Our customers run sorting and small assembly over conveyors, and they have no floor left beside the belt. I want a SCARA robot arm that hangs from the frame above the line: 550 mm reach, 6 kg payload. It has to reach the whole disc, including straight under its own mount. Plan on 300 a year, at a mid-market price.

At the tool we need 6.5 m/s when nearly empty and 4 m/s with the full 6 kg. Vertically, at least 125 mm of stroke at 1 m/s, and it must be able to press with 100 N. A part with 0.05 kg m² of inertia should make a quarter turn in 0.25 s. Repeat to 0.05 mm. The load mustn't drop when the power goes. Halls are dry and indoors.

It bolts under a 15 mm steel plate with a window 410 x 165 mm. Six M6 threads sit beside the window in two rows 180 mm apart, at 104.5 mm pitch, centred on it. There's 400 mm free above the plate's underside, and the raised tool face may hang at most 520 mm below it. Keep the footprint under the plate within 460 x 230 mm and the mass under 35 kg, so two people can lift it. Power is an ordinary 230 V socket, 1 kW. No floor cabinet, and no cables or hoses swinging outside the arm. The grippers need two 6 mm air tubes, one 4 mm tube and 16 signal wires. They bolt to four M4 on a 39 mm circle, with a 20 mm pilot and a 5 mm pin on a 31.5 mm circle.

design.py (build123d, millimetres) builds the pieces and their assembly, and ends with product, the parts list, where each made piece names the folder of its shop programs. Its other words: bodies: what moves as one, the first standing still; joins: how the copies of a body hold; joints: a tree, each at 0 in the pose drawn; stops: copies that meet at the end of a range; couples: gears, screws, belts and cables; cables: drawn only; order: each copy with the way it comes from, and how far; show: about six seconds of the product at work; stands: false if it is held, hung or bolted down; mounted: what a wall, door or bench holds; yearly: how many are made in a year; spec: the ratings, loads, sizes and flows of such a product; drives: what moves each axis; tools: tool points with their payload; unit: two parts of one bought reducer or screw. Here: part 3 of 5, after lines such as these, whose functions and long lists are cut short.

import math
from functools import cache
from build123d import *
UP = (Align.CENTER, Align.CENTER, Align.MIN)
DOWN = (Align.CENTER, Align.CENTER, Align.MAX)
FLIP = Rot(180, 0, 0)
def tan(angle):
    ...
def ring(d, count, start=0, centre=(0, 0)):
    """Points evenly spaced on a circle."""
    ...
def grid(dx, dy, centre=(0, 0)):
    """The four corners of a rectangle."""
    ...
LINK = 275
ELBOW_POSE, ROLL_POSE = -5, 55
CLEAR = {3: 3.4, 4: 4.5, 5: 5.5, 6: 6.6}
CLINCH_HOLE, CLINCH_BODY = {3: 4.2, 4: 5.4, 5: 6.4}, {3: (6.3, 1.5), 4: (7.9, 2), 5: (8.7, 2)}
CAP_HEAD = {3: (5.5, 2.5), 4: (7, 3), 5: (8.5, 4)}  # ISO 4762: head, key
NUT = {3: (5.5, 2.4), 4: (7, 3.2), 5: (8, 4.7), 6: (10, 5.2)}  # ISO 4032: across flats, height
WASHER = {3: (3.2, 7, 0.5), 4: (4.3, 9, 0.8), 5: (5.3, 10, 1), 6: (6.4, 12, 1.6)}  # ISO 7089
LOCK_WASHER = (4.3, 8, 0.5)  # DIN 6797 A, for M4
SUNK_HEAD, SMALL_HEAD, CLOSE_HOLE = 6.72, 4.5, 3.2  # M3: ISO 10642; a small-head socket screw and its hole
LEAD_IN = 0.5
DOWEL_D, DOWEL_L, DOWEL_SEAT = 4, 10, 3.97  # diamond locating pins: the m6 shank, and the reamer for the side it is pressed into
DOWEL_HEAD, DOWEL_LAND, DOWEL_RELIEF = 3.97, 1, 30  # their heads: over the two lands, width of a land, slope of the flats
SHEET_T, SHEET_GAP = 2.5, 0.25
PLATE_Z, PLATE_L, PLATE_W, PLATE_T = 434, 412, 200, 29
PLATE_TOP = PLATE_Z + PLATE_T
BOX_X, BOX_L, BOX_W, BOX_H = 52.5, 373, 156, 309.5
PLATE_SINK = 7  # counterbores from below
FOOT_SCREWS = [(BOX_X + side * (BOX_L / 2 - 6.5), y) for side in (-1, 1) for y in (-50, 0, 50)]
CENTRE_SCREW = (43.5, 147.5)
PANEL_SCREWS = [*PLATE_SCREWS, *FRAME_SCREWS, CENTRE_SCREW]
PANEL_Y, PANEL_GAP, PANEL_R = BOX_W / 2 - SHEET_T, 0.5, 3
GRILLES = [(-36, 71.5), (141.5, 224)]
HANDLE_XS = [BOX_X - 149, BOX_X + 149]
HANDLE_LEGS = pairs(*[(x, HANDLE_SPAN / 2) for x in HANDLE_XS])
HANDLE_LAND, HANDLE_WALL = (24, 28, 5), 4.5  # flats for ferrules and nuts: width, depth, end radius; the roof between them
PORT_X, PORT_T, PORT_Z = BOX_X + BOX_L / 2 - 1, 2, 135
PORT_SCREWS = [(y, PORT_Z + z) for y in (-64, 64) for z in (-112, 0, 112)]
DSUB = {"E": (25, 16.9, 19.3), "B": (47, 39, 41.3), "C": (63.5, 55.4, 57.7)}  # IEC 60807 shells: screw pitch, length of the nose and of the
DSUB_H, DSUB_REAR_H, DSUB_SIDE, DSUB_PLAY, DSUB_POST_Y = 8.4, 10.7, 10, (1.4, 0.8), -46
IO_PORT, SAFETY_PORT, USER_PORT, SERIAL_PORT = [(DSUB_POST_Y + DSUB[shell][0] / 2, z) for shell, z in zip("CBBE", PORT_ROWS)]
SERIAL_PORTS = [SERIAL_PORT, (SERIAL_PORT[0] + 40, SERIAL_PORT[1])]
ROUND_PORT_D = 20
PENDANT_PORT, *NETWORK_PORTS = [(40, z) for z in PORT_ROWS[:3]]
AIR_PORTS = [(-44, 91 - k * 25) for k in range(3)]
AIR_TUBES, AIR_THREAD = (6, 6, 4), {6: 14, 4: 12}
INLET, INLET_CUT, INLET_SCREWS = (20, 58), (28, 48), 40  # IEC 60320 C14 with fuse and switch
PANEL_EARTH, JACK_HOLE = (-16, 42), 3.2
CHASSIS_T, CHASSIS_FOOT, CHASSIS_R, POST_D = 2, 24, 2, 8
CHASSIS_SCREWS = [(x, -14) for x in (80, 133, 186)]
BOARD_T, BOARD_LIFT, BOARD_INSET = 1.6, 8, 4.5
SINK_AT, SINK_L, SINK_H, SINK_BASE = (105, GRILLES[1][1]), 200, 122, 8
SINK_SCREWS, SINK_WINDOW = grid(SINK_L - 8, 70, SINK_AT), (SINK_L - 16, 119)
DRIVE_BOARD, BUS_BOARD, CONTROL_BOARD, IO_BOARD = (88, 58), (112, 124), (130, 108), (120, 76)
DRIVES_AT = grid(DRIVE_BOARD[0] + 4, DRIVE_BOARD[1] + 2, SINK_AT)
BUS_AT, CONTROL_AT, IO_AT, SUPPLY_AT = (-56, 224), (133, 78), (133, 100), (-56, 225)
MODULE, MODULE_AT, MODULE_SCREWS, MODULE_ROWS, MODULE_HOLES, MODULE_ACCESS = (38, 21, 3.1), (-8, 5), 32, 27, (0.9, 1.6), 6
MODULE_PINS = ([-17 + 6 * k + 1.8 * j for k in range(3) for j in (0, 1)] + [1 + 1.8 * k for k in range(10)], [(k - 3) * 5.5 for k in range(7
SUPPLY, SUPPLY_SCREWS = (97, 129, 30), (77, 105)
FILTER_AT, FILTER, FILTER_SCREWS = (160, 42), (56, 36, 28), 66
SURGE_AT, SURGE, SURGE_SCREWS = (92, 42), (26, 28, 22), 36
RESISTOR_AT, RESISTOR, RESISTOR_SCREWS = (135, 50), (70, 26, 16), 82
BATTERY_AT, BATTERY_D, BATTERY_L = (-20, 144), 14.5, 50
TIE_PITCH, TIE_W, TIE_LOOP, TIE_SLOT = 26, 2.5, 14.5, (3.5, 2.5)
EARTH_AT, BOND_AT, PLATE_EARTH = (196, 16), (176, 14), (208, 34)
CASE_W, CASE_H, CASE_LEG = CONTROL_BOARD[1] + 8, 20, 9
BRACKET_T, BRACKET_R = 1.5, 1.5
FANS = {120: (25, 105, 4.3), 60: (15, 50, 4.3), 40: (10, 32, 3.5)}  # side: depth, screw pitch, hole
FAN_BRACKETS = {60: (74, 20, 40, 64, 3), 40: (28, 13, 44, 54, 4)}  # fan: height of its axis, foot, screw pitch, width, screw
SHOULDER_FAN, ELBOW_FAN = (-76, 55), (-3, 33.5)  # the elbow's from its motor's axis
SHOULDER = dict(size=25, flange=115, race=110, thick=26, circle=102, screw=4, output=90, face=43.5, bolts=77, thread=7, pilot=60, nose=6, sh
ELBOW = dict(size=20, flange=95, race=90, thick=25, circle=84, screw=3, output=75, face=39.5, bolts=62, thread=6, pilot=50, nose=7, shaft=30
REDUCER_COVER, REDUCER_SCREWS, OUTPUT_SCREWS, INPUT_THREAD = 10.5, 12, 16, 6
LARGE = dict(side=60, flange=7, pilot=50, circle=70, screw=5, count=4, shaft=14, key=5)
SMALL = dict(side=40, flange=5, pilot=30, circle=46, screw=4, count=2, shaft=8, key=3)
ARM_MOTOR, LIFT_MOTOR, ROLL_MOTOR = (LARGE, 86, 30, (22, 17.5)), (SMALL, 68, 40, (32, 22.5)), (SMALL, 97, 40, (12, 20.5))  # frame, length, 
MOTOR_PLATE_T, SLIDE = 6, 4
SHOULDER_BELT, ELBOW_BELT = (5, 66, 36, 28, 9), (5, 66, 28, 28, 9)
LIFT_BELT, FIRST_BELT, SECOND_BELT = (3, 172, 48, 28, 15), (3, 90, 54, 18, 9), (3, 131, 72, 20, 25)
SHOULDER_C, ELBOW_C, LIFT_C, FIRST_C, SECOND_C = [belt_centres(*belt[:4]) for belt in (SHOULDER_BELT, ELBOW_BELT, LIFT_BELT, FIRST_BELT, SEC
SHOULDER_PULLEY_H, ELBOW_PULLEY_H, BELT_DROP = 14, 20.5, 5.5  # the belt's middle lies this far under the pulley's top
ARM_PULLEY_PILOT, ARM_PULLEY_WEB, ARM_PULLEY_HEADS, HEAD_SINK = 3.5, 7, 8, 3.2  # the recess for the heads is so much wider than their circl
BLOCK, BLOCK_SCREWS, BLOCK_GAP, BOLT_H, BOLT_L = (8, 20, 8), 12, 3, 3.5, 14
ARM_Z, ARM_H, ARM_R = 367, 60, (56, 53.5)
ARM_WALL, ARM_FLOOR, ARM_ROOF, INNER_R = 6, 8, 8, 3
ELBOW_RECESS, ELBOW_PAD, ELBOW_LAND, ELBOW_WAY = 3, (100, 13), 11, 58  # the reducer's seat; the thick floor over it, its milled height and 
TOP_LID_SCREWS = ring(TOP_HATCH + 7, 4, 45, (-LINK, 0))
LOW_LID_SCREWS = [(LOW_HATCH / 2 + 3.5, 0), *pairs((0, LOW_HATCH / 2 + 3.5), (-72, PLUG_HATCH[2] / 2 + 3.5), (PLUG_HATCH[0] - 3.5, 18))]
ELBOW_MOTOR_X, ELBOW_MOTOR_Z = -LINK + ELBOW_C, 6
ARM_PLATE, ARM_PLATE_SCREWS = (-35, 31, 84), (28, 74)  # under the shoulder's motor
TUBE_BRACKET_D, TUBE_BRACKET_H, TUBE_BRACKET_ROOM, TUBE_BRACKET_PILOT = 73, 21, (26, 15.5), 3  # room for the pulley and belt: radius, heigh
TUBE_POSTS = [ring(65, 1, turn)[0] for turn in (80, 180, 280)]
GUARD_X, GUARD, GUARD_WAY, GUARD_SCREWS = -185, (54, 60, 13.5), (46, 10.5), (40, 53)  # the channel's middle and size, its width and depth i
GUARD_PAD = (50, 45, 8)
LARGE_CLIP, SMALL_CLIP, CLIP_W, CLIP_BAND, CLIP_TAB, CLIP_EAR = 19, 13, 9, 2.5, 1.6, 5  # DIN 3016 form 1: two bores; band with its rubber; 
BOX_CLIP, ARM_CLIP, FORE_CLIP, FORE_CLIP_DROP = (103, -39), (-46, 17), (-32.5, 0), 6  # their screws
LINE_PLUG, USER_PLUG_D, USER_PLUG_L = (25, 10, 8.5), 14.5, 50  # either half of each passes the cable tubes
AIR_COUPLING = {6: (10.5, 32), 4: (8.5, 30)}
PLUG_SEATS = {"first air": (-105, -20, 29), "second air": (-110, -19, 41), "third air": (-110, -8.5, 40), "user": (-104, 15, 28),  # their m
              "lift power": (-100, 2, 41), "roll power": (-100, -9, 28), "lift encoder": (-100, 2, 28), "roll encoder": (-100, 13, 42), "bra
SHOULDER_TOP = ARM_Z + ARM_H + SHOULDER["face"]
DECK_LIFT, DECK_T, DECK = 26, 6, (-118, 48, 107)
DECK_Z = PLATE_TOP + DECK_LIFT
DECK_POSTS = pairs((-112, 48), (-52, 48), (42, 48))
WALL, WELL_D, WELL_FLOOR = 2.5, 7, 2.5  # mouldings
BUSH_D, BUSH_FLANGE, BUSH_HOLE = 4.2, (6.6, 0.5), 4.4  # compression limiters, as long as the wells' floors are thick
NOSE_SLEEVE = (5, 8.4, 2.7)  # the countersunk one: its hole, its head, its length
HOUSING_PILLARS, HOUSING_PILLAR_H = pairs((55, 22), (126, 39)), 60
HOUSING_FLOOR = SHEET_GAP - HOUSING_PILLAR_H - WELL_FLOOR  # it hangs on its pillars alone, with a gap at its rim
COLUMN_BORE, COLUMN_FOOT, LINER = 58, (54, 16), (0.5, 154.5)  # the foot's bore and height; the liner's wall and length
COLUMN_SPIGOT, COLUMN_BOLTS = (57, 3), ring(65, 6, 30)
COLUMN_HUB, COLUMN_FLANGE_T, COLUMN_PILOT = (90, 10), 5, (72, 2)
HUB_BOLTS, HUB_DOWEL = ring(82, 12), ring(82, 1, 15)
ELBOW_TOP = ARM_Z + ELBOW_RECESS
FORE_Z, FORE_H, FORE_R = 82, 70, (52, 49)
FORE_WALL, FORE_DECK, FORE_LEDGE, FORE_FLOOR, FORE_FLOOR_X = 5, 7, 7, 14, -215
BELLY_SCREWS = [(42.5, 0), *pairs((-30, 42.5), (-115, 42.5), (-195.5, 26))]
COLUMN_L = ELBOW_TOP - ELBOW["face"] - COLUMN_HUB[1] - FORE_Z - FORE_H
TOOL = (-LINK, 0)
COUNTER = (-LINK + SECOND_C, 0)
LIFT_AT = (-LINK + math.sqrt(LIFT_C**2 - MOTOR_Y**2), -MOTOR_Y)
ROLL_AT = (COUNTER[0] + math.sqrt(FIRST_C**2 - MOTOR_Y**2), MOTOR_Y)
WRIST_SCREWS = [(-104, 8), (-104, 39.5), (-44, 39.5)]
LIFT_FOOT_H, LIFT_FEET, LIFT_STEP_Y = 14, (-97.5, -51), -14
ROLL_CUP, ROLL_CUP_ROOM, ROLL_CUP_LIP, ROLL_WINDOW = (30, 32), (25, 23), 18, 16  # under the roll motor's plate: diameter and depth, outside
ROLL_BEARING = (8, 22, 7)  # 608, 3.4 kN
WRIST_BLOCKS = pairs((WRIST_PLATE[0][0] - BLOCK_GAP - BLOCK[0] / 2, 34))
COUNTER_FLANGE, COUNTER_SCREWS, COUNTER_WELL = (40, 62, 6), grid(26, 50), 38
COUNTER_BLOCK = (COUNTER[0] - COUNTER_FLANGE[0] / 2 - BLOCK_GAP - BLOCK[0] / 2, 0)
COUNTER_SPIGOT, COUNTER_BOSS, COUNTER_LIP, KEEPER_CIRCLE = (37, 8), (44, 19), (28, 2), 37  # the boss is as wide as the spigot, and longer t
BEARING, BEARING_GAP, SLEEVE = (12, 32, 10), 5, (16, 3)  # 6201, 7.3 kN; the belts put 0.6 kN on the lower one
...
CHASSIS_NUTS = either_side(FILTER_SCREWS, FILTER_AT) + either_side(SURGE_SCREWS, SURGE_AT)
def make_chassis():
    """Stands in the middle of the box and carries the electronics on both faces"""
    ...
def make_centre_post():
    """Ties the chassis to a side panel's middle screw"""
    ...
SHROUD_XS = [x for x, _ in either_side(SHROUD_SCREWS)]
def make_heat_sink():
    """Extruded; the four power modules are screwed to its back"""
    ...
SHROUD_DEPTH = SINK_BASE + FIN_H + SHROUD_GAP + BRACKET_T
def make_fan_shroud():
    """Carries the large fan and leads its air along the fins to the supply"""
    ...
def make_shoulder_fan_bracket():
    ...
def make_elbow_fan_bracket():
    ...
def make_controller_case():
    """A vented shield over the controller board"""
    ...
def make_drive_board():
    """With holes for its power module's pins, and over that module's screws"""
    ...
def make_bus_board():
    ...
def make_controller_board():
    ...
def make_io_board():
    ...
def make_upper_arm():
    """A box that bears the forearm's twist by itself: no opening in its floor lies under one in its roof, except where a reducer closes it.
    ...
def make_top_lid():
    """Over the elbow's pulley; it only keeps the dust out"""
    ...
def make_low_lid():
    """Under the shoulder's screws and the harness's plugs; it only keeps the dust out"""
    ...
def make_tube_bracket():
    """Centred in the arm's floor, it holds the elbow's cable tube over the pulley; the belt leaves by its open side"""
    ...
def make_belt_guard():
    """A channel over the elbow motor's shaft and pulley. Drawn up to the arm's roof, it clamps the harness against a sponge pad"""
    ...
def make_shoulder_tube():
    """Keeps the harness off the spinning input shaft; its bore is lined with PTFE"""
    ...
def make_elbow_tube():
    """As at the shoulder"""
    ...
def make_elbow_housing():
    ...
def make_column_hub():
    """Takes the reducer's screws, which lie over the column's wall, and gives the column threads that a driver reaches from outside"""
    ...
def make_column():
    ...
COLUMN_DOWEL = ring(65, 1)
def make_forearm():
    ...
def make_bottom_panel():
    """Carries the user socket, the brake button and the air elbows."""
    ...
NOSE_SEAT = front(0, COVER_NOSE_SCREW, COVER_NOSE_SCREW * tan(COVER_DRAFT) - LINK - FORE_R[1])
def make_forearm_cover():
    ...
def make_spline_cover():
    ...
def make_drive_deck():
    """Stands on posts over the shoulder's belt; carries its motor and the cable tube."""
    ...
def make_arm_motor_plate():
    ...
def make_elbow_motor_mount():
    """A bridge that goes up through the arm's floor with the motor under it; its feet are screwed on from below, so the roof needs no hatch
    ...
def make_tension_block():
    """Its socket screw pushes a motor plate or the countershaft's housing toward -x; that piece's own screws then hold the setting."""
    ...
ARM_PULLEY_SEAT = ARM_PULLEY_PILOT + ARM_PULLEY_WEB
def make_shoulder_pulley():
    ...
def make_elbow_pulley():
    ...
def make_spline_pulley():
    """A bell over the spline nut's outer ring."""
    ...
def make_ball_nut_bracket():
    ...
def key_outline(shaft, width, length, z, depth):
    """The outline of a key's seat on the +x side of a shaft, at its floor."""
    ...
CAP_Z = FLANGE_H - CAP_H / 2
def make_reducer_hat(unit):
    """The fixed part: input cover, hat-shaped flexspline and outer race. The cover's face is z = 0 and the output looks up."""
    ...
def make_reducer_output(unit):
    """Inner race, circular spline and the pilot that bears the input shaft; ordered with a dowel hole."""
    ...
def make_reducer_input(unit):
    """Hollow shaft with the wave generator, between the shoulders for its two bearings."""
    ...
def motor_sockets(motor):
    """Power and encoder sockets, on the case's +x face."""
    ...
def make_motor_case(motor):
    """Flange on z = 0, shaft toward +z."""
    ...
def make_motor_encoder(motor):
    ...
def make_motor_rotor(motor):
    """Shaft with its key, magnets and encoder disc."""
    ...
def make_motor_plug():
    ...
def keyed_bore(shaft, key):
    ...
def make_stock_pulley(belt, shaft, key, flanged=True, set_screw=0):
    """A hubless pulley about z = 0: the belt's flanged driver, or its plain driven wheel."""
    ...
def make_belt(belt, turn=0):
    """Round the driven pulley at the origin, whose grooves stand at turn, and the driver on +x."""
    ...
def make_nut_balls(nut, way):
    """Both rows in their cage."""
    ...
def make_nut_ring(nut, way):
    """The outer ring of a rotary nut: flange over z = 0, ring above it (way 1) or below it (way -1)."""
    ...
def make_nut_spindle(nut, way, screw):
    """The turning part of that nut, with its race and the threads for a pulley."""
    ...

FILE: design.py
def make_brake_disc():
    with BuildPart() as disc:
        turned((0, 3.05), (16.5, 3.05), (16.5, 6.95), (7, 6.95), (7, 11), (0, 11))
        extrude(keyed_bore(SMALL["shaft"], SMALL["key"]), BRAKE_L, mode=Mode.SUBTRACT)
    return disc.part


def make_fan_frame(size):
    """It blows toward -z."""
    depth, pitch, hole = FANS[size]
    with BuildPart() as frame:
        with BuildSketch():
            RectangleRounded(size, size, 0.42 * (size - pitch))
        extrude(amount=depth)
        Hole(size / 2 - 1.5)
        Cylinder(size / 8 + 6, 2, align=UP)
        for turn in (0, 90):
            Box(size - 1, 3, 2, rotation=(0, 0, turn), align=UP)
        drill(above(grid(pitch, pitch), depth), hole, depth)
    return frame.part


def make_fan_rotor(size):
    depth, hub, tip = FANS[size][0], size / 8 + 6, size / 2 - 3
    with BuildPart() as blade:
        with BuildSketch(Plane.YZ):
            Polygon((-size / 8, 2.5), (1.5 - size / 8, 2.5), (size / 8, depth - 1), (size / 8 - 1.5, depth - 1), align=None)
        extrude(amount=tip)
        Cylinder(tip, depth, align=UP, mode=Mode.INTERSECT)
        Cylinder(hub - 0.5, depth, align=UP, mode=Mode.SUBTRACT)
    with BuildPart() as rotor:
        with Locations((0, 0, 2.05)):
            Cylinder(hub, depth - 2.5, align=UP)
        with PolarLocations(0, 7):
            add(blade.part)
    return rotor.part


def make_supply():
    """The terminals stand on the step at -y."""
    width, length, height = SUPPLY
    with BuildPart() as supply:
        Box(*SUPPLY, align=UP)
        with Locations((0, -length / 2, 8)):
            Box(width, 34, height, align=UP, mode=Mode.SUBTRACT)
            with Locations((0, 9)), GridLocations(9.5, 0, 7, 1):
                Box(8, 12, 10, align=UP)
        with Locations((0, 8, height)), GridLocations(10, 0, 8, 1):
            Box(3, 80, 1, align=DOWN, mode=Mode.SUBTRACT)
        drill(below(grid(*SUPPLY_SCREWS), 0), 3, 4)
    return supply.part


def make_eared_case(size, screws):
    """Filter, surge suppressor or braking resistor: a case with a fixing ear at each end."""
    with BuildPart() as case:
        Box(*size, align=UP)
        fillet(case.edges().group_by(Axis.Z)[-1], 2)
        with BuildSketch():
            SlotCenterToCenter(screws, 10)
        extrude(amount=BRACKET_T)
        drill(above(either_side(screws), BRACKET_T), CLEAR[3], BRACKET_T)
    return case.part


def make_power_module():
    """Three-phase bridge with gate drivers; its pins rise to the drive board."""
    with BuildPart() as module:
        Box(*MODULE, align=UP)
        for side, pins, width in zip((1, -1), MODULE_PINS, (0.6, 1.2)):
            with Locations(*[(x, side * MODULE_ROWS / 2, 1.8) for x in pins]):
                Box(2 * width, 0.5, BOARD_LIFT - 1.8, align=UP)
                Box(width, 0.5, BOARD_LIFT + 1, align=UP)
            with Locations(*[(x, side * (MODULE_ROWS / 2 - 2), 1.8) for x in pins]):
                Box(width, 4, 0.5, align=UP)
        drill(above(either_side(MODULE_SCREWS), MODULE[2]), CLEAR[3], MODULE[2])
    return module.part


def make_battery():
    with BuildPart() as cell:
        Cylinder(BATTERY_D / 2, BATTERY_L, rotation=(0, 90, 0))
        fillet(cell.edges().filter_by(GeomType.CIRCLE), 0.8)
    return cell.part


def make_user_plug():
    """Plug and socket, mated: two grips and the coupling nut between them."""
    grip, end = USER_PLUG_D / 2, USER_PLUG_L / 2
    half = [(grip - 1.5, 5), (grip - 1.5, 6), (grip, 6), (grip, end - 6), (grip - 2.5, end), (0, end)]
    with BuildPart() as coupling:
        turned(*[(r, -z) for r, z in half[::-1]], (grip, -5), (grip, 5), *half)
    return coupling.part


def make_cable_tie():
    """Round the cell, and through the sheet behind it."""
    with BuildPart() as tie:
        with BuildSketch(Plane.YZ):
            for grow, mode in ((1, Mode.ADD), (0, Mode.SUBTRACT)):
                radius = TIE_LOOP / 2 + grow
                add(Sketch() + [Circle(radius, mode=Mode.PRIVATE), window(-radius, radius, -radius - CHASSIS_T, 0, 0)], mode=mode)
        extrude(amount=TIE_W / 2, both=True)
    return tie.part


def make_line_plug():
    """Plug and socket, mated and latched, along x."""
    length, width, height = LINE_PLUG
    with BuildPart() as coupling:
        Box(*LINE_PLUG)
        chamfer(coupling.edges().filter_by(Axis.X), 1)
        with Locations((0, 0, -height / 2)):
            Box(length / 2, width / 3, 1.5, align=DOWN)
    return coupling.part


def make_air_coupling(tube):
    """A straight push-in union; the tubes' ends inside it are left undrawn"""
    body, end = [v / 2 for v in AIR_COUPLING[tube]]
    half = [(body - 1, 4), (body, 5), (body, end - 3), (body - 1.5, end - 3), (body - 1.5, end - 1.5), (body - 0.5, end - 1.5), (body - 0.5, end), (tube / 2 - 1, end)]
    with BuildPart() as union:
        turned(*[(r, -z) for r, z in half[::-1]], *half)
    return union.part


def clip_loop(bore):
    """The middle of a clip's loop, from its screw."""
    return Pos(0, -bore / 2 - CLIP_BAND - CLIP_EAR, bore / 2 + CLIP_BAND)


def make_clip(bore):
    """A rubber-lined band that its screw draws shut round lines which run along x. Its two ears lie on z = 0."""
    _, y, z = clip_loop(bore).position
    with BuildPart() as clip:
        with BuildSketch(Plane.YZ):
            add(window(y, CLIP_W / 2, 0, CLIP_TAB, 0))
            with Locations((y, z)):
                Circle(bore / 2 + CLIP_BAND)
                Circle(bore / 2, mode=Mode.SUBTRACT)
        extrude(amount=CLIP_W / 2, both=True)
        drill(above([(0, 0)], CLIP_TAB), CLEAR[3], CLIP_TAB)
    return clip.part

def make_guard_pad():
    with BuildPart() as pad:
        Box(*GUARD_PAD, align=DOWN)
    return pad.part


def make_cover_bush():
    """The screw draws its end onto the metal behind the cover, so the plastic under its flange is held but not crushed."""
    bore, body, (rim, top) = CLOSE_HOLE / 2, BUSH_D / 2, BUSH_FLANGE
    with BuildPart() as bush:
        turned((bore, -WELL_FLOOR), (body, -WELL_FLOOR), (body, 0), (rim / 2, 0), (rim / 2, top), (bore, top))
    return bush.part


def make_nose_sleeve():
    """The same for a countersunk screw: the head wedges the sleeve, not the plastic."""
    bore, body, rim, low = CLEAR[3] / 2, NOSE_SLEEVE[0] / 2 - 0.05, NOSE_SLEEVE[1] / 2, -NOSE_SLEEVE[2]
    with BuildPart() as sleeve:
        turned((bore, low), (body, low), (body, body - rim), (rim, 0), (SUNK_HEAD / 2, 0), (bore, bore - SUNK_HEAD / 2))
    return sleeve.part


def hexagon(flats, z, height):
    """Adds a hexagon."""
    with BuildSketch(Plane.XY.offset(z)) as outline:
        RegularPolygon(flats / 2, 6, major_radius=False)
    extrude(outline.sketch, height)


def make_dsub(shell):
    """Its flange lies on the panel's face, z = 0."""
    pitch, length, rear_length = DSUB[shell]
    with BuildPart() as socket:
        with BuildSketch():
            RectangleRounded(pitch + 6, 12.5, 1)
        extrude(amount=1)
        extrude(dsub_shape(rear_length, DSUB_REAR_H), -4)
        extrude(Pos(0, 0, -10) * dsub_shape(length, DSUB_H), 16)
        extrude(Pos(0, 0, 6) * dsub_shape(length - 1.2, DSUB_H - 1.2), -1, mode=Mode.SUBTRACT)
        drill(above(either_side(pitch), 1), 3.2, 1)
    return socket.part


def make_round_socket(network):
    """Bulkhead socket: 19 contacts for the pendant, or an RJ45 mouth."""
    with BuildPart() as socket:
        turned((0, -16), (ROUND_PORT_D / 2, -16), (ROUND_PORT_D / 2, 0), (13, 0), (13, 3), (10, 3), (10, 10), (0, 10))
        if network:
            with Locations((0, 0, 10)):
                Box(11.8, 8.4, 14, align=DOWN, mode=Mode.SUBTRACT)
        else:
            drill(above([(0, 0)], 10), 17, 3)
            drill(above([(0, 0), *ring(6.5, 6), *ring(12.5, 12)], 7), 1.2, 5)
    return socket.part


def make_inlet():
    with BuildPart() as inlet:
        with BuildSketch():
            RectangleRounded(INLET_CUT[0] + 4, INLET_CUT[1] + 6, 3)
            SlotCenterToCenter(INLET_SCREWS, 10)
        extrude(amount=3)
        extrude(window(0.3 - INLET_CUT[0] / 2, INLET_CUT[0] / 2 - 0.3, 0.3 - INLET_CUT[1] / 2, INLET_CUT[1] / 2 - 0.3, 2), -20)
        extrude(Pos(0, -12, 3) * rounded([(-12, -8, 1), (12, -8, 1), (12, 3, 1), (7, 8, 1), (-7, 8, 1), (-12, 3, 1)]), -16, mode=Mode.SUBTRACT)
        with Locations((-7, -14, -13), (7, -14, -13), (0, -10, -13)):
            Box(2, 4, 13, align=UP)
        with Locations((0, 1.5, 3)):  # fuse drawer
            Box(22, 7, 1, align=UP)
        with Locations(Pos(0, 13, 2.5) * Rot(10, 0, 0)):  # rocker
            Box(19, 12, 5)
        drill(above(either_side(INLET_SCREWS), 3), CLEAR[3], 3)
    return inlet.part


def air_stem(tube):
    """Adds a bulkhead fitting's threaded stem and hexagon."""
    turned((0, -18), (tube / 2 + 2.5, -18), (tube / 2 + 2.5, -10), (AIR_THREAD[tube] / 2, -10), (AIR_THREAD[tube] / 2, 0), (0, 0))
    hexagon(AIR_THREAD[tube] + 3, 0, 3)


def make_air_union(tube):
    with BuildPart() as union:
        air_stem(tube)
        turned((0, 3), (tube / 2 + 4, 3), (tube / 2 + 3, 8), (0, 8))
        Hole(tube / 2)
        drill(above([(0, 0)], 8), tube + 2.1, 5)
        drill(above([(0, 0)], 5.5), tube + 3.1, 2.5)
    return union.part


def make_release_ring(tube):
    with BuildPart() as collar:
        turned((tube / 2, 4.5), (tube / 2 + 1.5, 4.5), (tube / 2 + 1.5, 5.5), (tube / 2 + 1, 5.5), (tube / 2 + 1, 9.5), (tube / 2 + 2.5, 9.5), (tube / 2 + 2.5, 11), (tube / 2, 11))
    return collar.part


def make_air_elbow(tube):
    """Its mouth looks toward the tool."""
    radius, axis = tube / 2 + 3.5, 9.5
    with BuildPart() as elbow:
        air_stem(tube)
        turned((0, 3), (radius - 0.6, 3), (radius - 0.6, axis + 2), (radius - 2.5, axis + radius - 1), (0, axis + radius - 1))
        with Locations(front(0, axis, 0)):
            Cylinder(radius - 1.5, 22, align=UP)
            with Locations((0, 0, 10.5)):
                Cylinder(radius, 8, align=UP)
            with Locations((0, 0, 20)):
                Cylinder(radius - 0.5, 2, align=UP)
        drill([front(0, axis, -22)], tube - 1, 22)
        drill([front(0, axis, -22)], tube, 14)
        drill(below([(0, 0)], -18), tube, 18 + axis + tube / 2)
    return elbow.part


def make_brake_button():
    with BuildPart() as button:
        turned((0, -24), (BUTTON_D / 2, -24), (BUTTON_D / 2, 0), (12, 0), (12, 5), (15, 5), (15, 11), (12, 13.5), (0, 14))
    return button.part


# ======== Standard parts
def key_socket(flats, z, depth):
    with BuildSketch(Plane.XY.offset(z)) as outline:
        RegularPolygon(flats / 2, 6, major_radius=False)
    extrude(outline.sketch, -depth, mode=Mode.SUBTRACT)


def shank(d, length):
    return [(0, -length), (0.38 * d, -length), (d / 2, 0.12 * d - length)]


def make_cap_screw(d, length, small=False):
    head, key = (SMALL_HEAD, 2) if small else CAP_HEAD[d]
    with BuildPart() as screw:
        turned(*shank(d, length), (d / 2, 0), (head / 2, 0), (head / 2, 0.9 * d), (0.45 * head, d), (0, d))
        key_socket(key, d, 0.55 * d)
    return screw.part


def make_button_screw(d, length):
    with BuildPart() as screw:
        turned(*shank(d, length), (d / 2, 0), (0.95 * d, 0), (0.95 * d, 0.08 * d), (0.75 * d, 0.35 * d), (0.42 * d, 0.55 * d), (0, 0.55 * d))
        key_socket(d / 2 + 0.5, 0.55 * d, 0.4 * d)
    return screw.part


def make_sunk_screw(d, length):
    with BuildPart() as screw:
        turned(*shank(d, length), (d / 2, (d - SUNK_HEAD) / 2), (SUNK_HEAD / 2, 0), (0, 0))
        key_socket(2, 0, 1.3)
    return screw.part


def make_set_screw(d, length):
    with BuildPart() as screw:
        turned(*shank(d, length), (d / 2, 0), (0, 0))
        key_socket(d / 2, 0, d / 2)
    return screw.part


def make_stud(d, length, align):
    with BuildPart() as stud:
        Cylinder(d / 2, length, align=align)
    return stud.part


def make_nut(d, flats, height):
    with BuildPart() as nut:
        hexagon(flats, 0, height)
        Hole(d / 2)
    return nut.part


def make_ring(bore, outer, height):
    """Washer, spacer, buffer or bearing ring."""
    with BuildPart() as collar:
        Cylinder(outer / 2, height, align=UP)
        Hole(bore / 2)
    return collar.part


def make_lock_washer():
    with BuildPart() as washer:
        add(make_ring(*LOCK_WASHER))
        with PolarLocations(LOCK_WASHER[1] / 2, 8, 22.5):
            Box(1.8, 1, 2, mode=Mode.SUBTRACT)
    return washer.part


def make_dowel():
    """A diamond pin, its origin between shank and head. It only clocks its joint, and leaves the centring to the pilot"""
    shank, head, half = DOWEL_D / 2, DOWEL_HEAD / 2, DOWEL_L / 2
    tip = head + DOWEL_LAND / 2 / tan(DOWEL_RELIEF)
    with BuildPart() as pin:
        turned((0, 0), (head, 0), (head, half - LEAD_IN), (head - LEAD_IN, half), (0, half))
        with BuildSketch():
            Polygon((0, -tip), (tip * tan(DOWEL_RELIEF), 0), (0, tip), (-tip * tan(DOWEL_RELIEF), 0), align=None)
        extrude(amount=half, mode=Mode.INTERSECT)
        turned((0, -half), (shank - LEAD_IN, -half), (shank, LEAD_IN - half), (shank, 0), (0, 0))
    return pin.part


def make_key(width, length):
    with BuildPart() as key:
        extrude(key_outline(0, width, length, 0, 0), width)
    return key.part


def make_clinch_nut(d):
    body, height = CLINCH_BODY[d]
    with BuildPart() as nut:
        turned((d / 2, -0.9), (CLINCH_HOLE[d] / 2, -0.9), (CLINCH_HOLE[d] / 2, 0), (body / 2, 0), (body / 2, height), (d / 2, height))
    return nut.part


def make_pillar(length, stud=6, flats=5.5):
    """M3 hexagon standoff, male below z = 0 and female at its top."""
    with BuildPart() as pillar:
        turned(*shank(3, stud), (1.5, 0), (0, 0))
        hexagon(flats, 0, length)
        drill(above([(0, 0)], length), 3, min(length - 1, 8))
    return pillar.part


# ======== Where everything stands
BASE = Pos(0, 0, PLATE_TOP)
ARM = Pos(0, 0, ARM_Z)
FORE = Pos(-LINK, 0, FORE_Z) * Rot(0, 0, ELBOW_POSE)
NUTS = FORE * Pos(TOOL)
QUILL = NUTS * Rot(0, 0, ROLL_POSE)
TOOL_FACE = QUILL * Pos(0, 0, SHAFT_Z - FLANGE_SEAT)
NEAR_Y, FAR_Y = -CHASSIS_T / 2, CHASSIS_T / 2
CHASSIS = BASE * near(0, 0, FAR_Y)
PORTS = BASE * rear(0, 0, PORT_X)
PORT_FACE = PORTS * Pos(0, 0, PORT_T)
SINK = BASE * near(*SINK_AT, NEAR_Y)
SHROUD = BASE * far(*GRILLES[1], NEAR_Y - SHROUD_DEPTH)
MAIN_FAN = BASE * near(*GRILLES[1], NEAR_Y - SHROUD_DEPTH)
DRIVES = [BASE * far(*at, NEAR_Y + BOARD_LIFT) for at in DRIVES_AT]
MODULES = [place * Pos(*MODULE_AT, -BOARD_LIFT) for place in DRIVES]
BUS, IO = [BASE * far(*at, FAR_Y + BOARD_LIFT) for at in (BUS_AT, IO_AT)]
CONTROL = BASE * near(*CONTROL_AT, NEAR_Y - BOARD_LIFT)
POWER_UNIT = BASE * near(*SUPPLY_AT, NEAR_Y)
MAINS_FILTER, SUPPRESSOR = [BASE * far(*at, FAR_Y) for at in (FILTER_AT, SURGE_AT)]
CELL = BASE * near(*BATTERY_AT, NEAR_Y - BATTERY_D / 2)
SHOULDER_BRACKET = BASE * far(SHOULDER_FAN[0], FAN_BRACKETS[60][0], SHOULDER_FAN[1])
ELBOW_MOUNT = ARM * Pos(ELBOW_MOTOR_X, 0, -MOTOR_PLATE_T)
ELBOW_BRACKET = ELBOW_MOUNT * far(ELBOW_FAN[0], -FAN_BRACKETS[40][0], ELBOW_FAN[1]) * Rot(0, 0, 180)

SHOULDER_UNIT, ELBOW_UNIT = Pos(0, 0, SHOULDER_TOP) * FLIP, Pos(-LINK, 0, ELBOW_TOP) * FLIP
SHOULDER_WHEEL = Pos(0, 0, SHOULDER_TOP + SHOULDER["stub"] - ARM_PULLEY_PILOT)
ELBOW_WHEEL = Pos(-LINK, 0, ELBOW_TOP + ELBOW["stub"] - ARM_PULLEY_PILOT)
SHOULDER_LOOP = SHOULDER_WHEEL * Pos(0, 0, SHOULDER_PULLEY_H - BELT_DROP) * Rot(0, 0, 180)
ELBOW_LOOP = ELBOW_WHEEL * Pos(0, 0, ELBOW_PULLEY_H - BELT_DROP)
SHOULDER_PLATE = Pos(-SHOULDER_C, 0, DECK_Z + DECK_T) * Rot(0, 0, 180)
ELBOW_MOTOR = ARM * Pos(ELBOW_MOTOR_X, 0, ELBOW_MOTOR_Z)
SHOULDER_MOTOR = Pos(-SHOULDER_C, 0, DECK_Z + DECK_T + MOTOR_PLATE_T) * FLIP
LIFT_MOTOR_AT = FORE * Pos(*LIFT_AT, FORE_H + LIFT_FOOT_H)
ROLL_MOTOR_AT = FORE * Pos(*ROLL_AT, FORE_H + MOTOR_PLATE_T) * Rot(0, 0, 180) * FLIP  # plugs toward the tool, out of the cover's way
BRAKE = LIFT_MOTOR_AT * Pos(0, 0, MOTOR_PLATE_T + BRAKE_LIFT)
ROLL_BEARING_AT = FORE * Pos(*ROLL_AT, FORE_H - ROLL_CUP_ROOM[1] - ROLL_BEARING[2])
TUBE_BRACKET = ARM * Pos(-LINK, 0, ELBOW_LAND)
GUARD_TOP = ARM * Pos(GUARD_X, 0, ARM_H - ARM_ROOF)
LARGE_CLIPS = [BASE * Pos(BOX_CLIP), ARM * Pos(*ARM_CLIP, ARM_FLOOR)]
COLUMN_CLIP = FORE * Pos(*FORE_CLIP, FORE_H - FORE_DECK - FORE_CLIP_DROP) * FLIP
BREAKS = {name: ARM * Pos(seat) for name, seat in PLUG_SEATS.items()}
EARTH_SEATS = [BASE * far(*EARTH_AT, FAR_Y), BASE * far(*BOND_AT, FAR_Y), BASE * Pos(PLATE_EARTH), PORTS * Pos(PANEL_EARTH) * FLIP]
COLUMN = Pos(-LINK, 0, FORE_Z + FORE_H) * Rot(0, 0, ELBOW_POSE)
HUB = COLUMN * Pos(0, 0, COLUMN_L)
ELBOW_OUTPUT = COLUMN * Pos(0, 0, ELBOW_TOP - FORE_Z - FORE_H) * FLIP


def heading(a, b):
    return math.degrees(math.atan2(b[1] - a[1], b[0] - a[0]))


def driver_turn(belt, turn):
    """How the driving pulley stands in its belt when the driven one stands at turn."""
    return (turn * belt[2] - 180 * belt[1]) / belt[3]


LIFT_WAY, FIRST_WAY = heading(TOOL, LIFT_AT), heading(COUNTER, ROLL_AT)
COUNTER_TURN = driver_turn(SECOND_BELT, ROLL_POSE)
LIFT_TURN = LIFT_WAY + driver_turn(LIFT_BELT, ROLL_POSE - LIFT_WAY)
ROLL_TURN = FIRST_WAY + driver_turn(FIRST_BELT, COUNTER_TURN - FIRST_WAY)
COUNTER_SEAT = FORE * Pos(*COUNTER, FORE_H)
COUNTERSHAFT = COUNTER_SEAT * Pos(0, 0, COUNTER_BOSS[1]) * Rot(0, 0, COUNTER_TURN)
BEARING_ZS = [-BEARING[2], -2 * BEARING[2] - BEARING_GAP]
BETWEEN_BEARINGS = COUNTERSHAFT * Pos(0, 0, BEARING_ZS[0] - BEARING_GAP)
SHOULDER_DRIVER = Pos(-SHOULDER_C, 0, SHOULDER_LOOP.position.Z) * FLIP
ELBOW_DRIVER = ELBOW_LOOP * Pos(ELBOW_C, 0, 0)
LIFT_DRIVER = FORE * Pos(*LIFT_AT, LIFT_Z) * Rot(0, 0, LIFT_TURN)
ROLL_DRIVER = FORE * Pos(*ROLL_AT, FIRST_Z) * Rot(0, 0, ROLL_TURN) * FLIP
BLOCKS = {"Shoulder": [Pos(*SHOULDER_BLOCK, DECK_Z + DECK_T)], "Elbow": [ARM * Pos(ELBOW_BLOCK) * Rot(0, 180, 0)],
          "Wrist": [FORE * Pos(*at, FORE_H) * Rot(0, 0, 180) for at in (*WRIST_BLOCKS, COUNTER_BLOCK)]}
STOP_HALVES = [QUILL * Pos(0, 0, z) * Rot(0, 0, turn) for z in STOP_ZS for turn in (0, 180)]
MOTORS = [(SHOULDER_MOTOR, ARM_MOTOR), (ELBOW_MOTOR, ARM_MOTOR), (LIFT_MOTOR_AT, LIFT_MOTOR), (ROLL_MOTOR_AT, ROLL_MOTOR)]
PLUGS = [place * socket for place, motor in MOTORS for socket in motor_sockets(motor)]
AIR_INLETS, AIR_ELBOWS = [PORT_FACE * Pos(at) for at in AIR_PORTS], [FORE * p for p in below(AIR_OUTLETS, 0)]


def on(frame, places):
    return [frame * place for place in places]


def on_each(frames, places):
    return [frame * place for frame in frames for place in places]


def raised(places, height):
    return [place * Pos(0, 0, height) for place in places]


ARM_PLATE_SEATS = above(grid(*ARM_PLATE_SCREWS), MOTOR_PLATE_T)
WRIST_SEATS = on(FORE, above(WRIST_SCREWS + LIFT_SCREWS[:1], FORE_H + MOTOR_PLATE_T)) + on(COUNTER_SEAT, above(COUNTER_SCREWS, COUNTER_FLANGE[2]))
LIFT_SEATS = on(FORE, above(LIFT_SCREWS[1:], FORE_H + LIFT_FOOT_H + MOTOR_PLATE_T))
KEEPER_SEATS = on(COUNTER_SEAT, above(ring(KEEPER_CIRCLE, 2, 90), COUNTER_BOSS[1]))
HANDLE_SEATS = on(BASE, below(HANDLE_LEGS, BOX_H - HANDLE_WALL))
BOLT_SEAT = rear(0, BOLT_H, BOLT_L - BLOCK[0] / 2 - BLOCK_GAP)
MOUNT_SEATS = [ELBOW_MOUNT * Pos(x, y, -BRACKET_T if y > 0 else 0) * FLIP for x, y in MOUNT_SCREWS]
HOUSING = ARM * Pos(-LINK, 0, -SHEET_GAP)
HOUSING_SEATS = on(HOUSING, below(HOUSING_PILLARS, HOUSING_FLOOR))
COVER_SEATS = on(FORE, above(COVER_PILLARS, FORE_H + COVER_PILLAR_H + WELL_FLOOR))
SKIRT_SEATS = on(NUTS, below(SKIRT_SCREWS, -WELL_FLOOR))
NOSE_AT = FORE * Pos(0, 0, FORE_H) * NOSE_SEAT


def fan_screws(size):
    return above(fan_holes(size), FANS[size][0])


# Standard parts by use: their standard, the body they move with, and their places
HARDWARE = {
    "Shoulder reducer screw": ("ISO4762 M4x35", "base", on(SHOULDER_UNIT, below(ring(SHOULDER["circle"], REDUCER_SCREWS), 0))),
    "Shoulder pulley screw": ("SMALLHEAD M3x12", "shoulder input", on(SHOULDER_WHEEL, above(ring(SHOULDER["hub"], 6), ARM_PULLEY_SEAT))),
    "Deck screw": ("ISO4762 M5x40", "base", above(DECK_POSTS, DECK_Z + DECK_T)),
    "Shoulder motor screw": ("ISO4762 M5x12", "base", on(SHOULDER_MOTOR, below(motor_screws(LARGE), -LARGE["flange"]))),
    "Shoulder set screw": ("ISO4026 M4x6", "shoulder rotor", [SHOULDER_DRIVER * far(0, 0, LARGE["shaft"] / 2 + 6)]),
    "Shoulder plate washer": ("ISO7089 M4", "base", on(SHOULDER_PLATE, ARM_PLATE_SEATS)),
    "Shoulder plate screw": ("ISO4762 M4x12", "base", raised(on(SHOULDER_PLATE, ARM_PLATE_SEATS), WASHER[4][2])),
    "Shoulder bracket screw": ("ISO4762 M3x8", "base", on(BASE, above(bracket_screws(60, SHOULDER_FAN), BRACKET_T))),
    "Shoulder fan nut": ("CLINCH M3", "base", on(SHOULDER_BRACKET, below(fan_holes(60), 0))),
    "Shoulder fan screw": ("ISO7380 M3x20", "base", on(SHOULDER_BRACKET * Pos(0, 0, BRACKET_T), fan_screws(60))),
    "Resistor screw": ("ISO4762 M3x8", "base", on(BASE, above(either_side(RESISTOR_SCREWS, RESISTOR_AT), BRACKET_T))),
    "Box clip screw": ("ISO4762 M3x8", "base", raised(LARGE_CLIPS[:1], CLIP_TAB)),
    "Foot nut": ("CLINCH M5", "base", on(BASE, above(CHASSIS_SCREWS, CHASSIS_T))),
    "Earth nut": ("CLINCH M4", "base", [BASE * near(*at, NEAR_Y) for at in (EARTH_AT, BOND_AT)]),
    "Earth screw": ("ISO4762 M4x8", "base", raised(EARTH_SEATS[:3], LOCK_WASHER[2])),
    "Earth stud": ("STUD M4x10", "base", raised(EARTH_SEATS[3:], -PORT_T)),
    "Earth stud nut": ("ISO4032 M4", "base", raised(EARTH_SEATS[3:], LOCK_WASHER[2])),
    "Near standoff": ("STANDOFF M3x10", "base", [BASE * near(*at, FAR_Y) for at in CHASSIS_STANDOFFS["near"]]),
    "Far standoff": ("STANDOFF M3x10", "base", [BASE * far(*at, NEAR_Y) for at in CHASSIS_STANDOFFS["far"]]),
    "Sink screw": ("ISO7380 M4x8", "base", [BASE * far(*at, FAR_Y) for at in SINK_SCREWS]),
    "Module screw": ("ISO7380 M3x8", "base", on_each(MODULES, above(either_side(MODULE_SCREWS), MODULE[2]))),
    "Board screw": ("ISO7380 M3x6", "base", on_each(DRIVES, above(corners_of(DRIVE_BOARD), BOARD_T)) + on(BUS, above(corners_of(BUS_BOARD), BOARD_T)) + on(IO, above(corners_of(IO_BOARD), BOARD_T))),
    "Case screw": ("ISO7380 M3x6", "base", on(CONTROL, above(corners_of(CONTROL_BOARD), BOARD_T + CASE_H + BRACKET_T))),
    "Supply screw": ("ISO7380 M3x5", "base", [BASE * far(*at, FAR_Y) for at in grid(*SUPPLY_SCREWS, SUPPLY_AT)]),
    "Filter nut": ("CLINCH M3", "base", [BASE * near(*at, NEAR_Y) for at in CHASSIS_NUTS]),
    "Filter washer": ("DIN137 M3", "base", [BASE * far(*at, FAR_Y + BRACKET_T) for at in CHASSIS_NUTS]),
    "Filter screw": ("ISO4762 M3x6", "base", [BASE * far(*at, FAR_Y + BRACKET_T + WASHER[3][2]) for at in CHASSIS_NUTS]),
    "Shroud screw": ("ISO7380 M3x8", "base", on(SHROUD, [side(x, SHROUD_DEPTH - SINK_BASE / 2, way * (SINK_H / 2 + BRACKET_T)) for side, way in ((near, -1), (far, 1)) for x in SHROUD_XS])),
    "Supply fan nut": ("CLINCH M3", "base", on(MAIN_FAN, below(fan_holes(120), -BRACKET_T))),
    "Supply fan screw": ("ISO7380 M3x30", "base", on(MAIN_FAN, fan_screws(120))),
    "Post stud": ("ROD M3x16", "base", [BASE * near(*CENTRE_SCREW, -8)]),
    "Chassis screw": ("ISO4762 M5x30", "base", below(CHASSIS_SCREWS, PLATE_Z + PLATE_SINK)),
    "Frame screw": ("ISO4762 M5x30", "base", below(FOOT_SCREWS, PLATE_Z + PLATE_SINK)),
    "Handle washer": ("ISO7089 M6", "base", HANDLE_SEATS),
    "Handle nut": ("ISO4032 M6", "base", raised(HANDLE_SEATS, WASHER[6][2])),
    "Connector panel screw": ("ISO7380 M3x6", "base", on(PORT_FACE, above(PORT_SCREWS, 0))),
    "Jack nut": ("ISO4032 M3", "base", on(PORTS, below(JACK_POSTS, 0))),
    "Inlet nut": ("CLINCH M3", "base", on(PORTS, below(either_side(INLET_SCREWS, INLET), 0))),
    "Inlet screw": ("ISO7380 M3x8", "base", on(PORT_FACE, above(either_side(INLET_SCREWS, INLET), 3))),
    "Near panel screw": ("ISO10642 M3x8", "base", [BASE * near(x, z, -BOX_W / 2) for x, z in PANEL_SCREWS]),
    "Far panel screw": ("ISO10642 M3x8", "base", [BASE * far(x, z, BOX_W / 2) for x, z in PANEL_SCREWS]),
    "Shoulder dowel": ("DIAMOND 4x10", "upper arm", on(ARM, across(dowel_of(SHOULDER), ARM_H))),
    "Shoulder output screw": ("ISO4762 M4x14", "upper arm", on(ARM, below(ring(SHOULDER["bolts"], OUTPUT_SCREWS), ARM_H - ARM_ROOF))),
    "Elbow reducer screw": ("ISO4762 M3x35", "upper arm", on(ELBOW_UNIT, above(ring(ELBOW["circle"], REDUCER_SCREWS), ELBOW["thick"]))),
    "Elbow pulley screw": ("SMALLHEAD M3x12", "elbow input", on(ELBOW_WHEEL, above(ring(ELBOW["hub"], 6), ARM_PULLEY_SEAT))),
    "Elbow motor screw": ("ISO4762 M5x12", "upper arm", on(ELBOW_MOTOR, below(motor_screws(LARGE), -LARGE["flange"]))),
    "Elbow set screw": ("ISO4026 M4x6", "elbow rotor", [ELBOW_DRIVER * far(0, 0, LARGE["shaft"] / 2 + 6)]),
    "Elbow plate washer": ("ISO7089 M4", "upper arm", MOUNT_SEATS),
    "Elbow plate screw": ("ISO4762 M4x14", "upper arm", raised(MOUNT_SEATS, WASHER[4][2])),
    "Tube bracket screw": ("ISO4762 M3x25", "upper arm", on(TUBE_BRACKET, above(TUBE_POSTS, TUBE_BRACKET_H - HEAD_SINK))),
    "Guard screw": ("ISO10642 M3x16", "upper arm", on(GUARD_TOP, above(grid(*GUARD_SCREWS), ARM_ROOF))),
    "Arm clip screw": ("ISO10642 M3x12", "upper arm", on(ARM, below([ARM_CLIP], SHEET_T))),
    "Arm clip nut": ("ISO4032 M3", "upper arm", raised(LARGE_CLIPS[1:], CLIP_TAB)),
    "Elbow fan nut": ("CLINCH M3", "upper arm", on(ELBOW_BRACKET, below(fan_holes(40), 0))),
    "Elbow fan screw": ("ISO7380 M3x14", "upper arm", on(ELBOW_BRACKET * Pos(0, 0, BRACKET_T), fan_screws(40))),
    "Housing screw": ("ISO7380 M3x8", "upper arm", raised(HOUSING_SEATS, BUSH_FLANGE[1])),
    "Top lid screw": ("ISO10642 M3x8", "upper arm", on(ARM, above(TOP_LID_SCREWS, ARM_H))),
    "Low lid screw": ("ISO10642 M3x8", "upper arm", on(ARM, below(LOW_LID_SCREWS, 0))),
    "Elbow dowel": ("DIAMOND 4x10", "forearm", on(HUB, across(dowel_of(ELBOW), COLUMN_HUB[1]))),
    "Column dowel": ("DIAMOND 4x10", "forearm", on(COLUMN * FLIP, across(COLUMN_DOWEL, 0)) + on(HUB, across(HUB_DOWEL, 0))),
    "Elbow output screw": ("ISO4762 M3x10", "forearm", on(HUB, below(ring(ELBOW["bolts"], OUTPUT_SCREWS), COLUMN_PILOT[1] + HEAD_SINK))),
    "Hub screw": ("ISO4762 M3x14", "forearm", on(HUB, below(HUB_BOLTS, -COLUMN_FLANGE_T))),
    "Forearm clip screw": ("ISO4762 M3x14", "forearm", raised([COLUMN_CLIP], CLIP_TAB)),
    "Column screw": ("ISO4762 M5x16", "forearm", on(COLUMN, below(COLUMN_BOLTS, -FORE_DECK))),
    "Spline nut screw": ("ISO4762 M4x16", "forearm", on(NUTS, above(ring(SPLINE["circle"], 6), SPLINE["seat"] + NUT_FLANGE))),
    "Spline pulley screw": ("ISO4762 M4x16", "spline nut", on(QUILL, above(ring(SPLINE["hub"], 6), sum(SPLINE_PULLEY)))),
    "Nut bracket screw": ("ISO4762 M4x16", "forearm", on(NUTS, above(BRACKET_SCREWS, BALL["seat"]))),
    "Ball nut screw": ("ISO4762 M4x16", "forearm", on(NUTS, above(ring(BALL["circle"], 6), BALL["seat"] + NUT_FLANGE))),
    "Ball pulley screw": ("ISO4762 M3x8", "ball nut", on(QUILL, above(ring(BALL["hub"], 6), sum(BALL_PULLEY) - HEAD_SINK))),
    "Keeper washer": ("ISO7089 M3", "forearm", KEEPER_SEATS),
    "Keeper screw": ("ISO7380 M3x6", "forearm", raised(KEEPER_SEATS, WASHER[3][2])),
    "Countershaft screw": ("ISO4762 M4x8", "countershaft", [COUNTERSHAFT * Pos(0, 0, -COUNTER_L - 1.5) * FLIP]),
    "Roll motor screw": ("ISO4762 M4x10", "forearm", on(ROLL_MOTOR_AT, below(motor_screws(SMALL), -SMALL["flange"]))),
    "Roll set screw": ("ISO4026 M3x3", "roll rotor", [ROLL_DRIVER * far(0, 0, SMALL["shaft"] / 2 + 3)]),
    "Lift motor screw": ("ISO4762 M4x10", "forearm", on(LIFT_MOTOR_AT, below(motor_screws(SMALL), -SMALL["flange"]))),
    "Lift set screw": ("ISO4026 M3x5", "lift rotor", [LIFT_DRIVER * far(0, 0, SMALL["shaft"] / 2 + 5)]),
    "Wrist plate washer": ("ISO7089 M4", "forearm", WRIST_SEATS + LIFT_SEATS),
    "Wrist plate screw": ("ISO4762 M4x14", "forearm", raised(WRIST_SEATS, WASHER[4][2])),
    "Lift mount screw": ("ISO4762 M4x28", "forearm", raised(LIFT_SEATS, WASHER[4][2])),

    "Brake screw": ("ISO4762 M3x30", "forearm", on(BRAKE, above(BRAKE_POSTS, BRAKE_L))),
    "Stop ring screw": ("ISO4762 M3x10", "quill", on_each(STOP_HALVES, [rear(STOP_SCREW_Y, STOP_H / 2, STOP_SEAT)])),
    "Clamp screw": ("ISO4762 M5x12", "quill", on(TOOL_FACE, [front(y, CAP_Z, -CAP_SEAT) for y in (-CAP_SCREW_Y, CAP_SCREW_Y)])),
    "Cover screw": ("ISO7380 M3x8", "forearm", raised(COVER_SEATS, BUSH_FLANGE[1])),
    "Nose screw": ("ISO10642 M3x8", "forearm", [NOSE_AT]),
    "Spline cover screw": ("ISO7380 M3x8", "forearm", raised(SKIRT_SEATS, BUSH_FLANGE[1])),
    "Outlet nut": ("ISO4032 M3", "forearm", on(FORE, above(either_side(DSUB["B"][0], USER_OUTLET), SHEET_T))),
    "Bottom panel screw": ("ISO10642 M3x8", "forearm", on(FORE, below(BELLY_SCREWS, 0))),
}
for joint, body in (("Shoulder", "base"), ("Elbow", "upper arm"), ("Wrist", "forearm")):
    HARDWARE[f"{joint} block screw"] = ("ISO4762 M3x14", body, on_each(BLOCKS[joint], above(block_screws((0, 0)), BLOCK[2])))
    HARDWARE[f"{joint} tension bolt"] = (f"ISO4762 M3x{BOLT_L}", body, on_each(BLOCKS[joint], [BOLT_SEAT]))


@cache
def standard_part(name):
    kind, size = name.split()
    d, *length = [int(v) for v in size.lstrip("M").split("x")]
    screws = {"ISO4762": make_cap_screw, "ISO7380": make_button_screw, "ISO10642": make_sunk_screw, "ISO4026": make_set_screw}
    others = {"ISO4032": lambda: make_nut(d, *NUT[d]), "ISO7089": lambda: make_ring(*WASHER[d]), "DIAMOND": make_dowel, "CLINCH": lambda: make_clinch_nut(d),
              "STANDOFF": lambda: make_ring(d, CLINCH_HOLE[d], *length), "ROD": lambda: make_stud(d, *length, DOWN), "STUD": lambda: make_stud(d, *length, UP),
              "DIN137": lambda: make_ring(*WASHER[d]), "SMALLHEAD": lambda: make_cap_screw(d, *length, True)}
    return screws[kind](d, *length) if kind in screws else others[kind]()


def copies(piece, places):
    return [place * piece for place in places]


def hardware(name):
    standard, _, places = HARDWARE[name]
    return copies(standard_part(standard), places)


if __name__ == "__main__":
    arm_case, arm_encoder, arm_rotor = make_motor_case(ARM_MOTOR), make_motor_encoder(ARM_MOTOR), make_motor_rotor(ARM_MOTOR)
    assembly = Compound(children=[
        Pos(0, 0, PLATE_Z) * make_mounting_plate(),  # Mounting plate-1
        BASE * make_base_frame(),  # Base frame-1
        BASE * near(0, 0, -PANEL_Y) * make_near_panel(),  # Near panel-1
        BASE * near(0, 0, BOX_W / 2) * make_far_panel(),  # Far panel-1
        *copies(make_handle(), [BASE * Pos(x, 0, BOX_H) for x in HANDLE_XS]),  # Handle
        *copies(make_ferrule(), on(BASE, above(HANDLE_LEGS, BOX_H))),  # Ferrule
        PORTS * make_connector_panel(),  # Connector panel-1
        PORT_FACE * Pos(IO_PORT) * make_dsub("C"),  # IO socket-1
        PORT_FACE * Pos(SAFETY_PORT) * make_dsub("B"),  # Safety socket-1
        *copies(make_dsub("B"), [PORT_FACE * Pos(USER_PORT), FORE * Pos(USER_OUTLET) * FLIP]),  # User socket
        *copies(make_dsub("E"), on(PORT_FACE, above(SERIAL_PORTS, 0))),  # Serial socket
        *copies(make_pillar(5, 6, 4.8), on(PORT_FACE, above(JACK_POSTS, 1)) + on(FORE, below(either_side(DSUB["B"][0], USER_OUTLET), -1))),  # Jack post
        PORT_FACE * Pos(PENDANT_PORT) * make_round_socket(False),  # Pendant socket-1
        *copies(make_round_socket(True), on(PORT_FACE, above(NETWORK_PORTS, 0))),  # Network socket
        *copies(make_nut(ROUND_PORT_D, 24, 4), on(PORTS, below([PENDANT_PORT, *NETWORK_PORTS], 0))),  # Socket nut
        PORT_FACE * Pos(INLET) * make_inlet(),  # Mains inlet-1
        *copies(make_air_union(6), AIR_INLETS[:2]),  # Large air union
        AIR_INLETS[2] * make_air_union(4),  # Small air union-1
        *copies(make_release_ring(6), AIR_INLETS[:2]),  # Large release ring
        AIR_INLETS[2] * make_release_ring(4),  # Small release ring-1
        *copies(make_nut(AIR_THREAD[6], 17, 3), on(PORTS, below(AIR_PORTS[:2], 0)) + on(FORE, above(AIR_OUTLETS[:2], SHEET_T))),  # Large air nut
        *copies(make_nut(AIR_THREAD[4], 15, 3), on(PORTS, below(AIR_PORTS[2:], 0)) + on(FORE, above(AIR_OUTLETS[2:], SHEET_T))),  # Small air nut
        CHASSIS * make_chassis(),  # Chassis-1
        *copies(make_centre_post(), [BASE * near(*CENTRE_SCREW, NEAR_Y), BASE * far(*CENTRE_SCREW, FAR_Y)]),  # Centre post
        SINK * make_heat_sink(),  # Heat sink-1
        SHROUD * make_fan_shroud(),  # Fan shroud-1
        MAIN_FAN * make_fan_frame(120),  # Supply fan-1
        MAIN_FAN * make_fan_rotor(120),  # Supply fan rotor-1
        *copies(make_power_module(), MODULES),  # Power module
        *copies(make_pillar(BOARD_LIFT), on_each(DRIVES, above(corners_of(DRIVE_BOARD), -BOARD_LIFT))),  # Drive standoff
        *copies(make_drive_board(), DRIVES),  # Drive board
        BUS * make_bus_board(),  # Bus board-1
        IO * make_io_board(),  # IO board-1
        CONTROL * make_controller_board(),  # Controller board-1
        *copies(make_pillar(CASE_H), on(CONTROL, above(corners_of(CONTROL_BOARD), BOARD_T))),  # Case standoff
        CONTROL * Pos(0, 0, BOARD_T + CASE_H + BRACKET_T) * FLIP * make_controller_case(),  # Controller case-1
        POWER_UNIT * make_supply(),  # Power supply-1
        MAINS_FILTER * make_eared_case(FILTER, FILTER_SCREWS),  # Mains filter-1
        SUPPRESSOR * make_eared_case(SURGE, SURGE_SCREWS),  # Surge suppressor-1
        BASE * Pos(RESISTOR_AT) * make_eared_case(RESISTOR, RESISTOR_SCREWS),  # Braking resistor-1
        *copies(make_lock_washer(), EARTH_SEATS),  # Earth washer
        CELL * make_battery(),  # Battery-1
        *copies(make_cable_tie(), on(CELL, above(either_side(TIE_PITCH), 0))),  # Cable tie
        *copies(make_clip(LARGE_CLIP), LARGE_CLIPS),  # Large clip
        SHOULDER_UNIT * make_reducer_output(SHOULDER),  # Shoulder reducer-1
        SHOULDER_UNIT * make_reducer_hat(SHOULDER),  # Shoulder flexspline-1
        SHOULDER_UNIT * make_reducer_input(SHOULDER),  # Shoulder wave generator-1
        SHOULDER_WHEEL * make_shoulder_pulley(),  # Shoulder pulley-1
        SHOULDER_LOOP * make_belt(SHOULDER_BELT),  # Shoulder belt-1
        *copies(make_ring(CLEAR[5], 10, DECK_LIFT), above(DECK_POSTS, PLATE_TOP)),  # Deck spacer
        Pos(0, 0, DECK_Z) * make_drive_deck(),  # Drive deck-1
        Pos(0, 0, DECK_Z + DECK_T) * make_shoulder_tube(),  # Shoulder tube-1
        SHOULDER_PLATE * make_arm_motor_plate(),  # Arm motor plate-1
        ELBOW_MOUNT * make_elbow_motor_mount(),  # Elbow motor mount-1
        *copies(arm_case, [SHOULDER_MOTOR, ELBOW_MOTOR]),  # Arm motor
        *copies(arm_encoder, [SHOULDER_MOTOR, ELBOW_MOTOR]),  # Arm motor encoder
        *copies(arm_rotor, [SHOULDER_MOTOR, ELBOW_MOTOR]),  # Arm motor rotor
        *copies(make_stock_pulley(ELBOW_BELT, LARGE["shaft"], LARGE["key"], set_screw=4), [SHOULDER_DRIVER, ELBOW_DRIVER]),  # Arm motor pulley
        *copies(make_tension_block(), [place for places in BLOCKS.values() for place in places]),  # Tension block
        *copies(make_motor_plug(), PLUGS),  # Motor plug
        SHOULDER_BRACKET * make_shoulder_fan_bracket(),  # Shoulder fan bracket-1
        SHOULDER_BRACKET * Pos(0, 0, BRACKET_T) * make_fan_frame(60),  # Shoulder fan-1
        SHOULDER_BRACKET * Pos(0, 0, BRACKET_T) * make_fan_rotor(60),  # Shoulder fan rotor-1
        ARM * make_upper_arm(),  # Upper arm-1
        ARM * Pos(0, 0, ARM_H - SHEET_T) * make_top_lid(),  # Top lid-1
        ARM * make_low_lid(),  # Low lid-1
        ELBOW_OUTPUT * make_reducer_output(ELBOW),  # Elbow reducer-1
        ELBOW_UNIT * make_reducer_hat(ELBOW),  # Elbow flexspline-1
        ELBOW_UNIT * make_reducer_input(ELBOW),  # Elbow wave generator-1
        ELBOW_WHEEL * make_elbow_pulley(),  # Elbow pulley-1
        ELBOW_LOOP * make_belt(ELBOW_BELT),  # Elbow belt-1
        GUARD_TOP * Pos(0, 0, -GUARD[2]) * make_belt_guard(),  # Belt guard-1
        TUBE_BRACKET * make_tube_bracket(),  # Tube bracket-1
        TUBE_BRACKET * Pos(0, 0, TUBE_BRACKET_H) * make_elbow_tube(),  # Elbow tube-1
        GUARD_TOP * make_guard_pad(),  # Elbow pad-1
        BREAKS["user"] * Rot(0, 90, 0) * make_user_plug(),  # User plug-1
        *copies(make_line_plug(), [BREAKS[name] for name in ("lift power", "roll power")]),  # Power plug
        *copies(make_line_plug(), [BREAKS[name] for name in ("lift encoder", "roll encoder", "brakes")]),  # Signal plug
        *copies(make_air_coupling(6), [BREAKS[name] * Rot(0, 90, 0) for name in ("first air", "second air")]),  # Large air coupling
        BREAKS["third air"] * Rot(0, 90, 0) * make_air_coupling(4),  # Small air coupling-1
        ELBOW_BRACKET * make_elbow_fan_bracket(),  # Elbow fan bracket-1
        ELBOW_BRACKET * Pos(0, 0, BRACKET_T) * make_fan_frame(40),  # Elbow fan-1
        ELBOW_BRACKET * Pos(0, 0, BRACKET_T) * make_fan_rotor(40),  # Elbow fan rotor-1
        *copies(make_pillar(HOUSING_PILLAR_H), on(ARM * Pos(-LINK, 0), below(HOUSING_PILLARS, 0))),  # Housing pillar
        HOUSING * make_elbow_housing(),  # Elbow housing-1
        *copies(make_cover_bush(), HOUSING_SEATS + COVER_SEATS + SKIRT_SEATS),  # Cover bush
        NOSE_AT * make_nose_sleeve(),  # Nose sleeve-1
        HUB * make_column_hub(),  # Column hub-1
        COLUMN * make_column(),  # Column-1
        COLUMN * Pos(0, 0, COLUMN_FOOT[1]) * make_ring(COLUMN_BORE - 2 * LINER[0], COLUMN_BORE, LINER[1]),  # Column liner-1
        COLUMN_CLIP * make_clip(SMALL_CLIP),  # Small clip-1
        COLUMN_CLIP * FLIP * make_ring(CLOSE_HOLE, 6, FORE_CLIP_DROP),  # Clip spacer-1
        FORE * make_forearm(),  # Forearm-1
        FORE * Pos(0, 0, FORE_H) * make_forearm_cover(),  # Forearm cover-1
        *copies(make_pillar(COVER_PILLAR_H), on(FORE, above(COVER_PILLARS, FORE_H))),  # Cover pillar
        NUTS * make_spline_cover(),  # Spline cover-1
        FORE * make_bottom_panel(),  # Bottom panel-1
        FORE * Pos(BUTTON_AT) * FLIP * make_brake_button(),  # Brake button-1
        FORE * Pos(*BUTTON_AT, SHEET_T) * make_nut(BUTTON_D, 22, 3),  # Button nut-1
        *copies(make_air_elbow(6), AIR_ELBOWS[:2]),  # Large air elbow
        AIR_ELBOWS[2] * make_air_elbow(4),  # Small air elbow-1
        NUTS * Pos(0, 0, SPLINE["seat"]) * make_nut_ring(SPLINE, 1),  # Spline nut ring-1
        NUTS * Pos(0, 0, SPLINE["seat"]) * make_nut_balls(SPLINE, 1),  # Spline nut bearing-1
        QUILL * Pos(0, 0, SPLINE["seat"]) * make_nut_spindle(SPLINE, 1, 4),  # Spline nut-1
        QUILL * Pos(0, 0, SPLINE_PULLEY[0]) * make_spline_pulley(),  # Spline pulley-1
        NUTS * Pos(0, 0, FORE_H) * make_ball_nut_bracket(),  # Ball nut bracket-1
        NUTS * Pos(0, 0, BALL["seat"]) * make_nut_ring(BALL, -1),  # Ball nut ring-1
        NUTS * Pos(0, 0, BALL["seat"]) * make_nut_balls(BALL, -1),  # Ball nut bearing-1
        QUILL * Pos(0, 0, BALL["seat"]) * make_nut_spindle(BALL, -1, 3),  # Ball nut-1
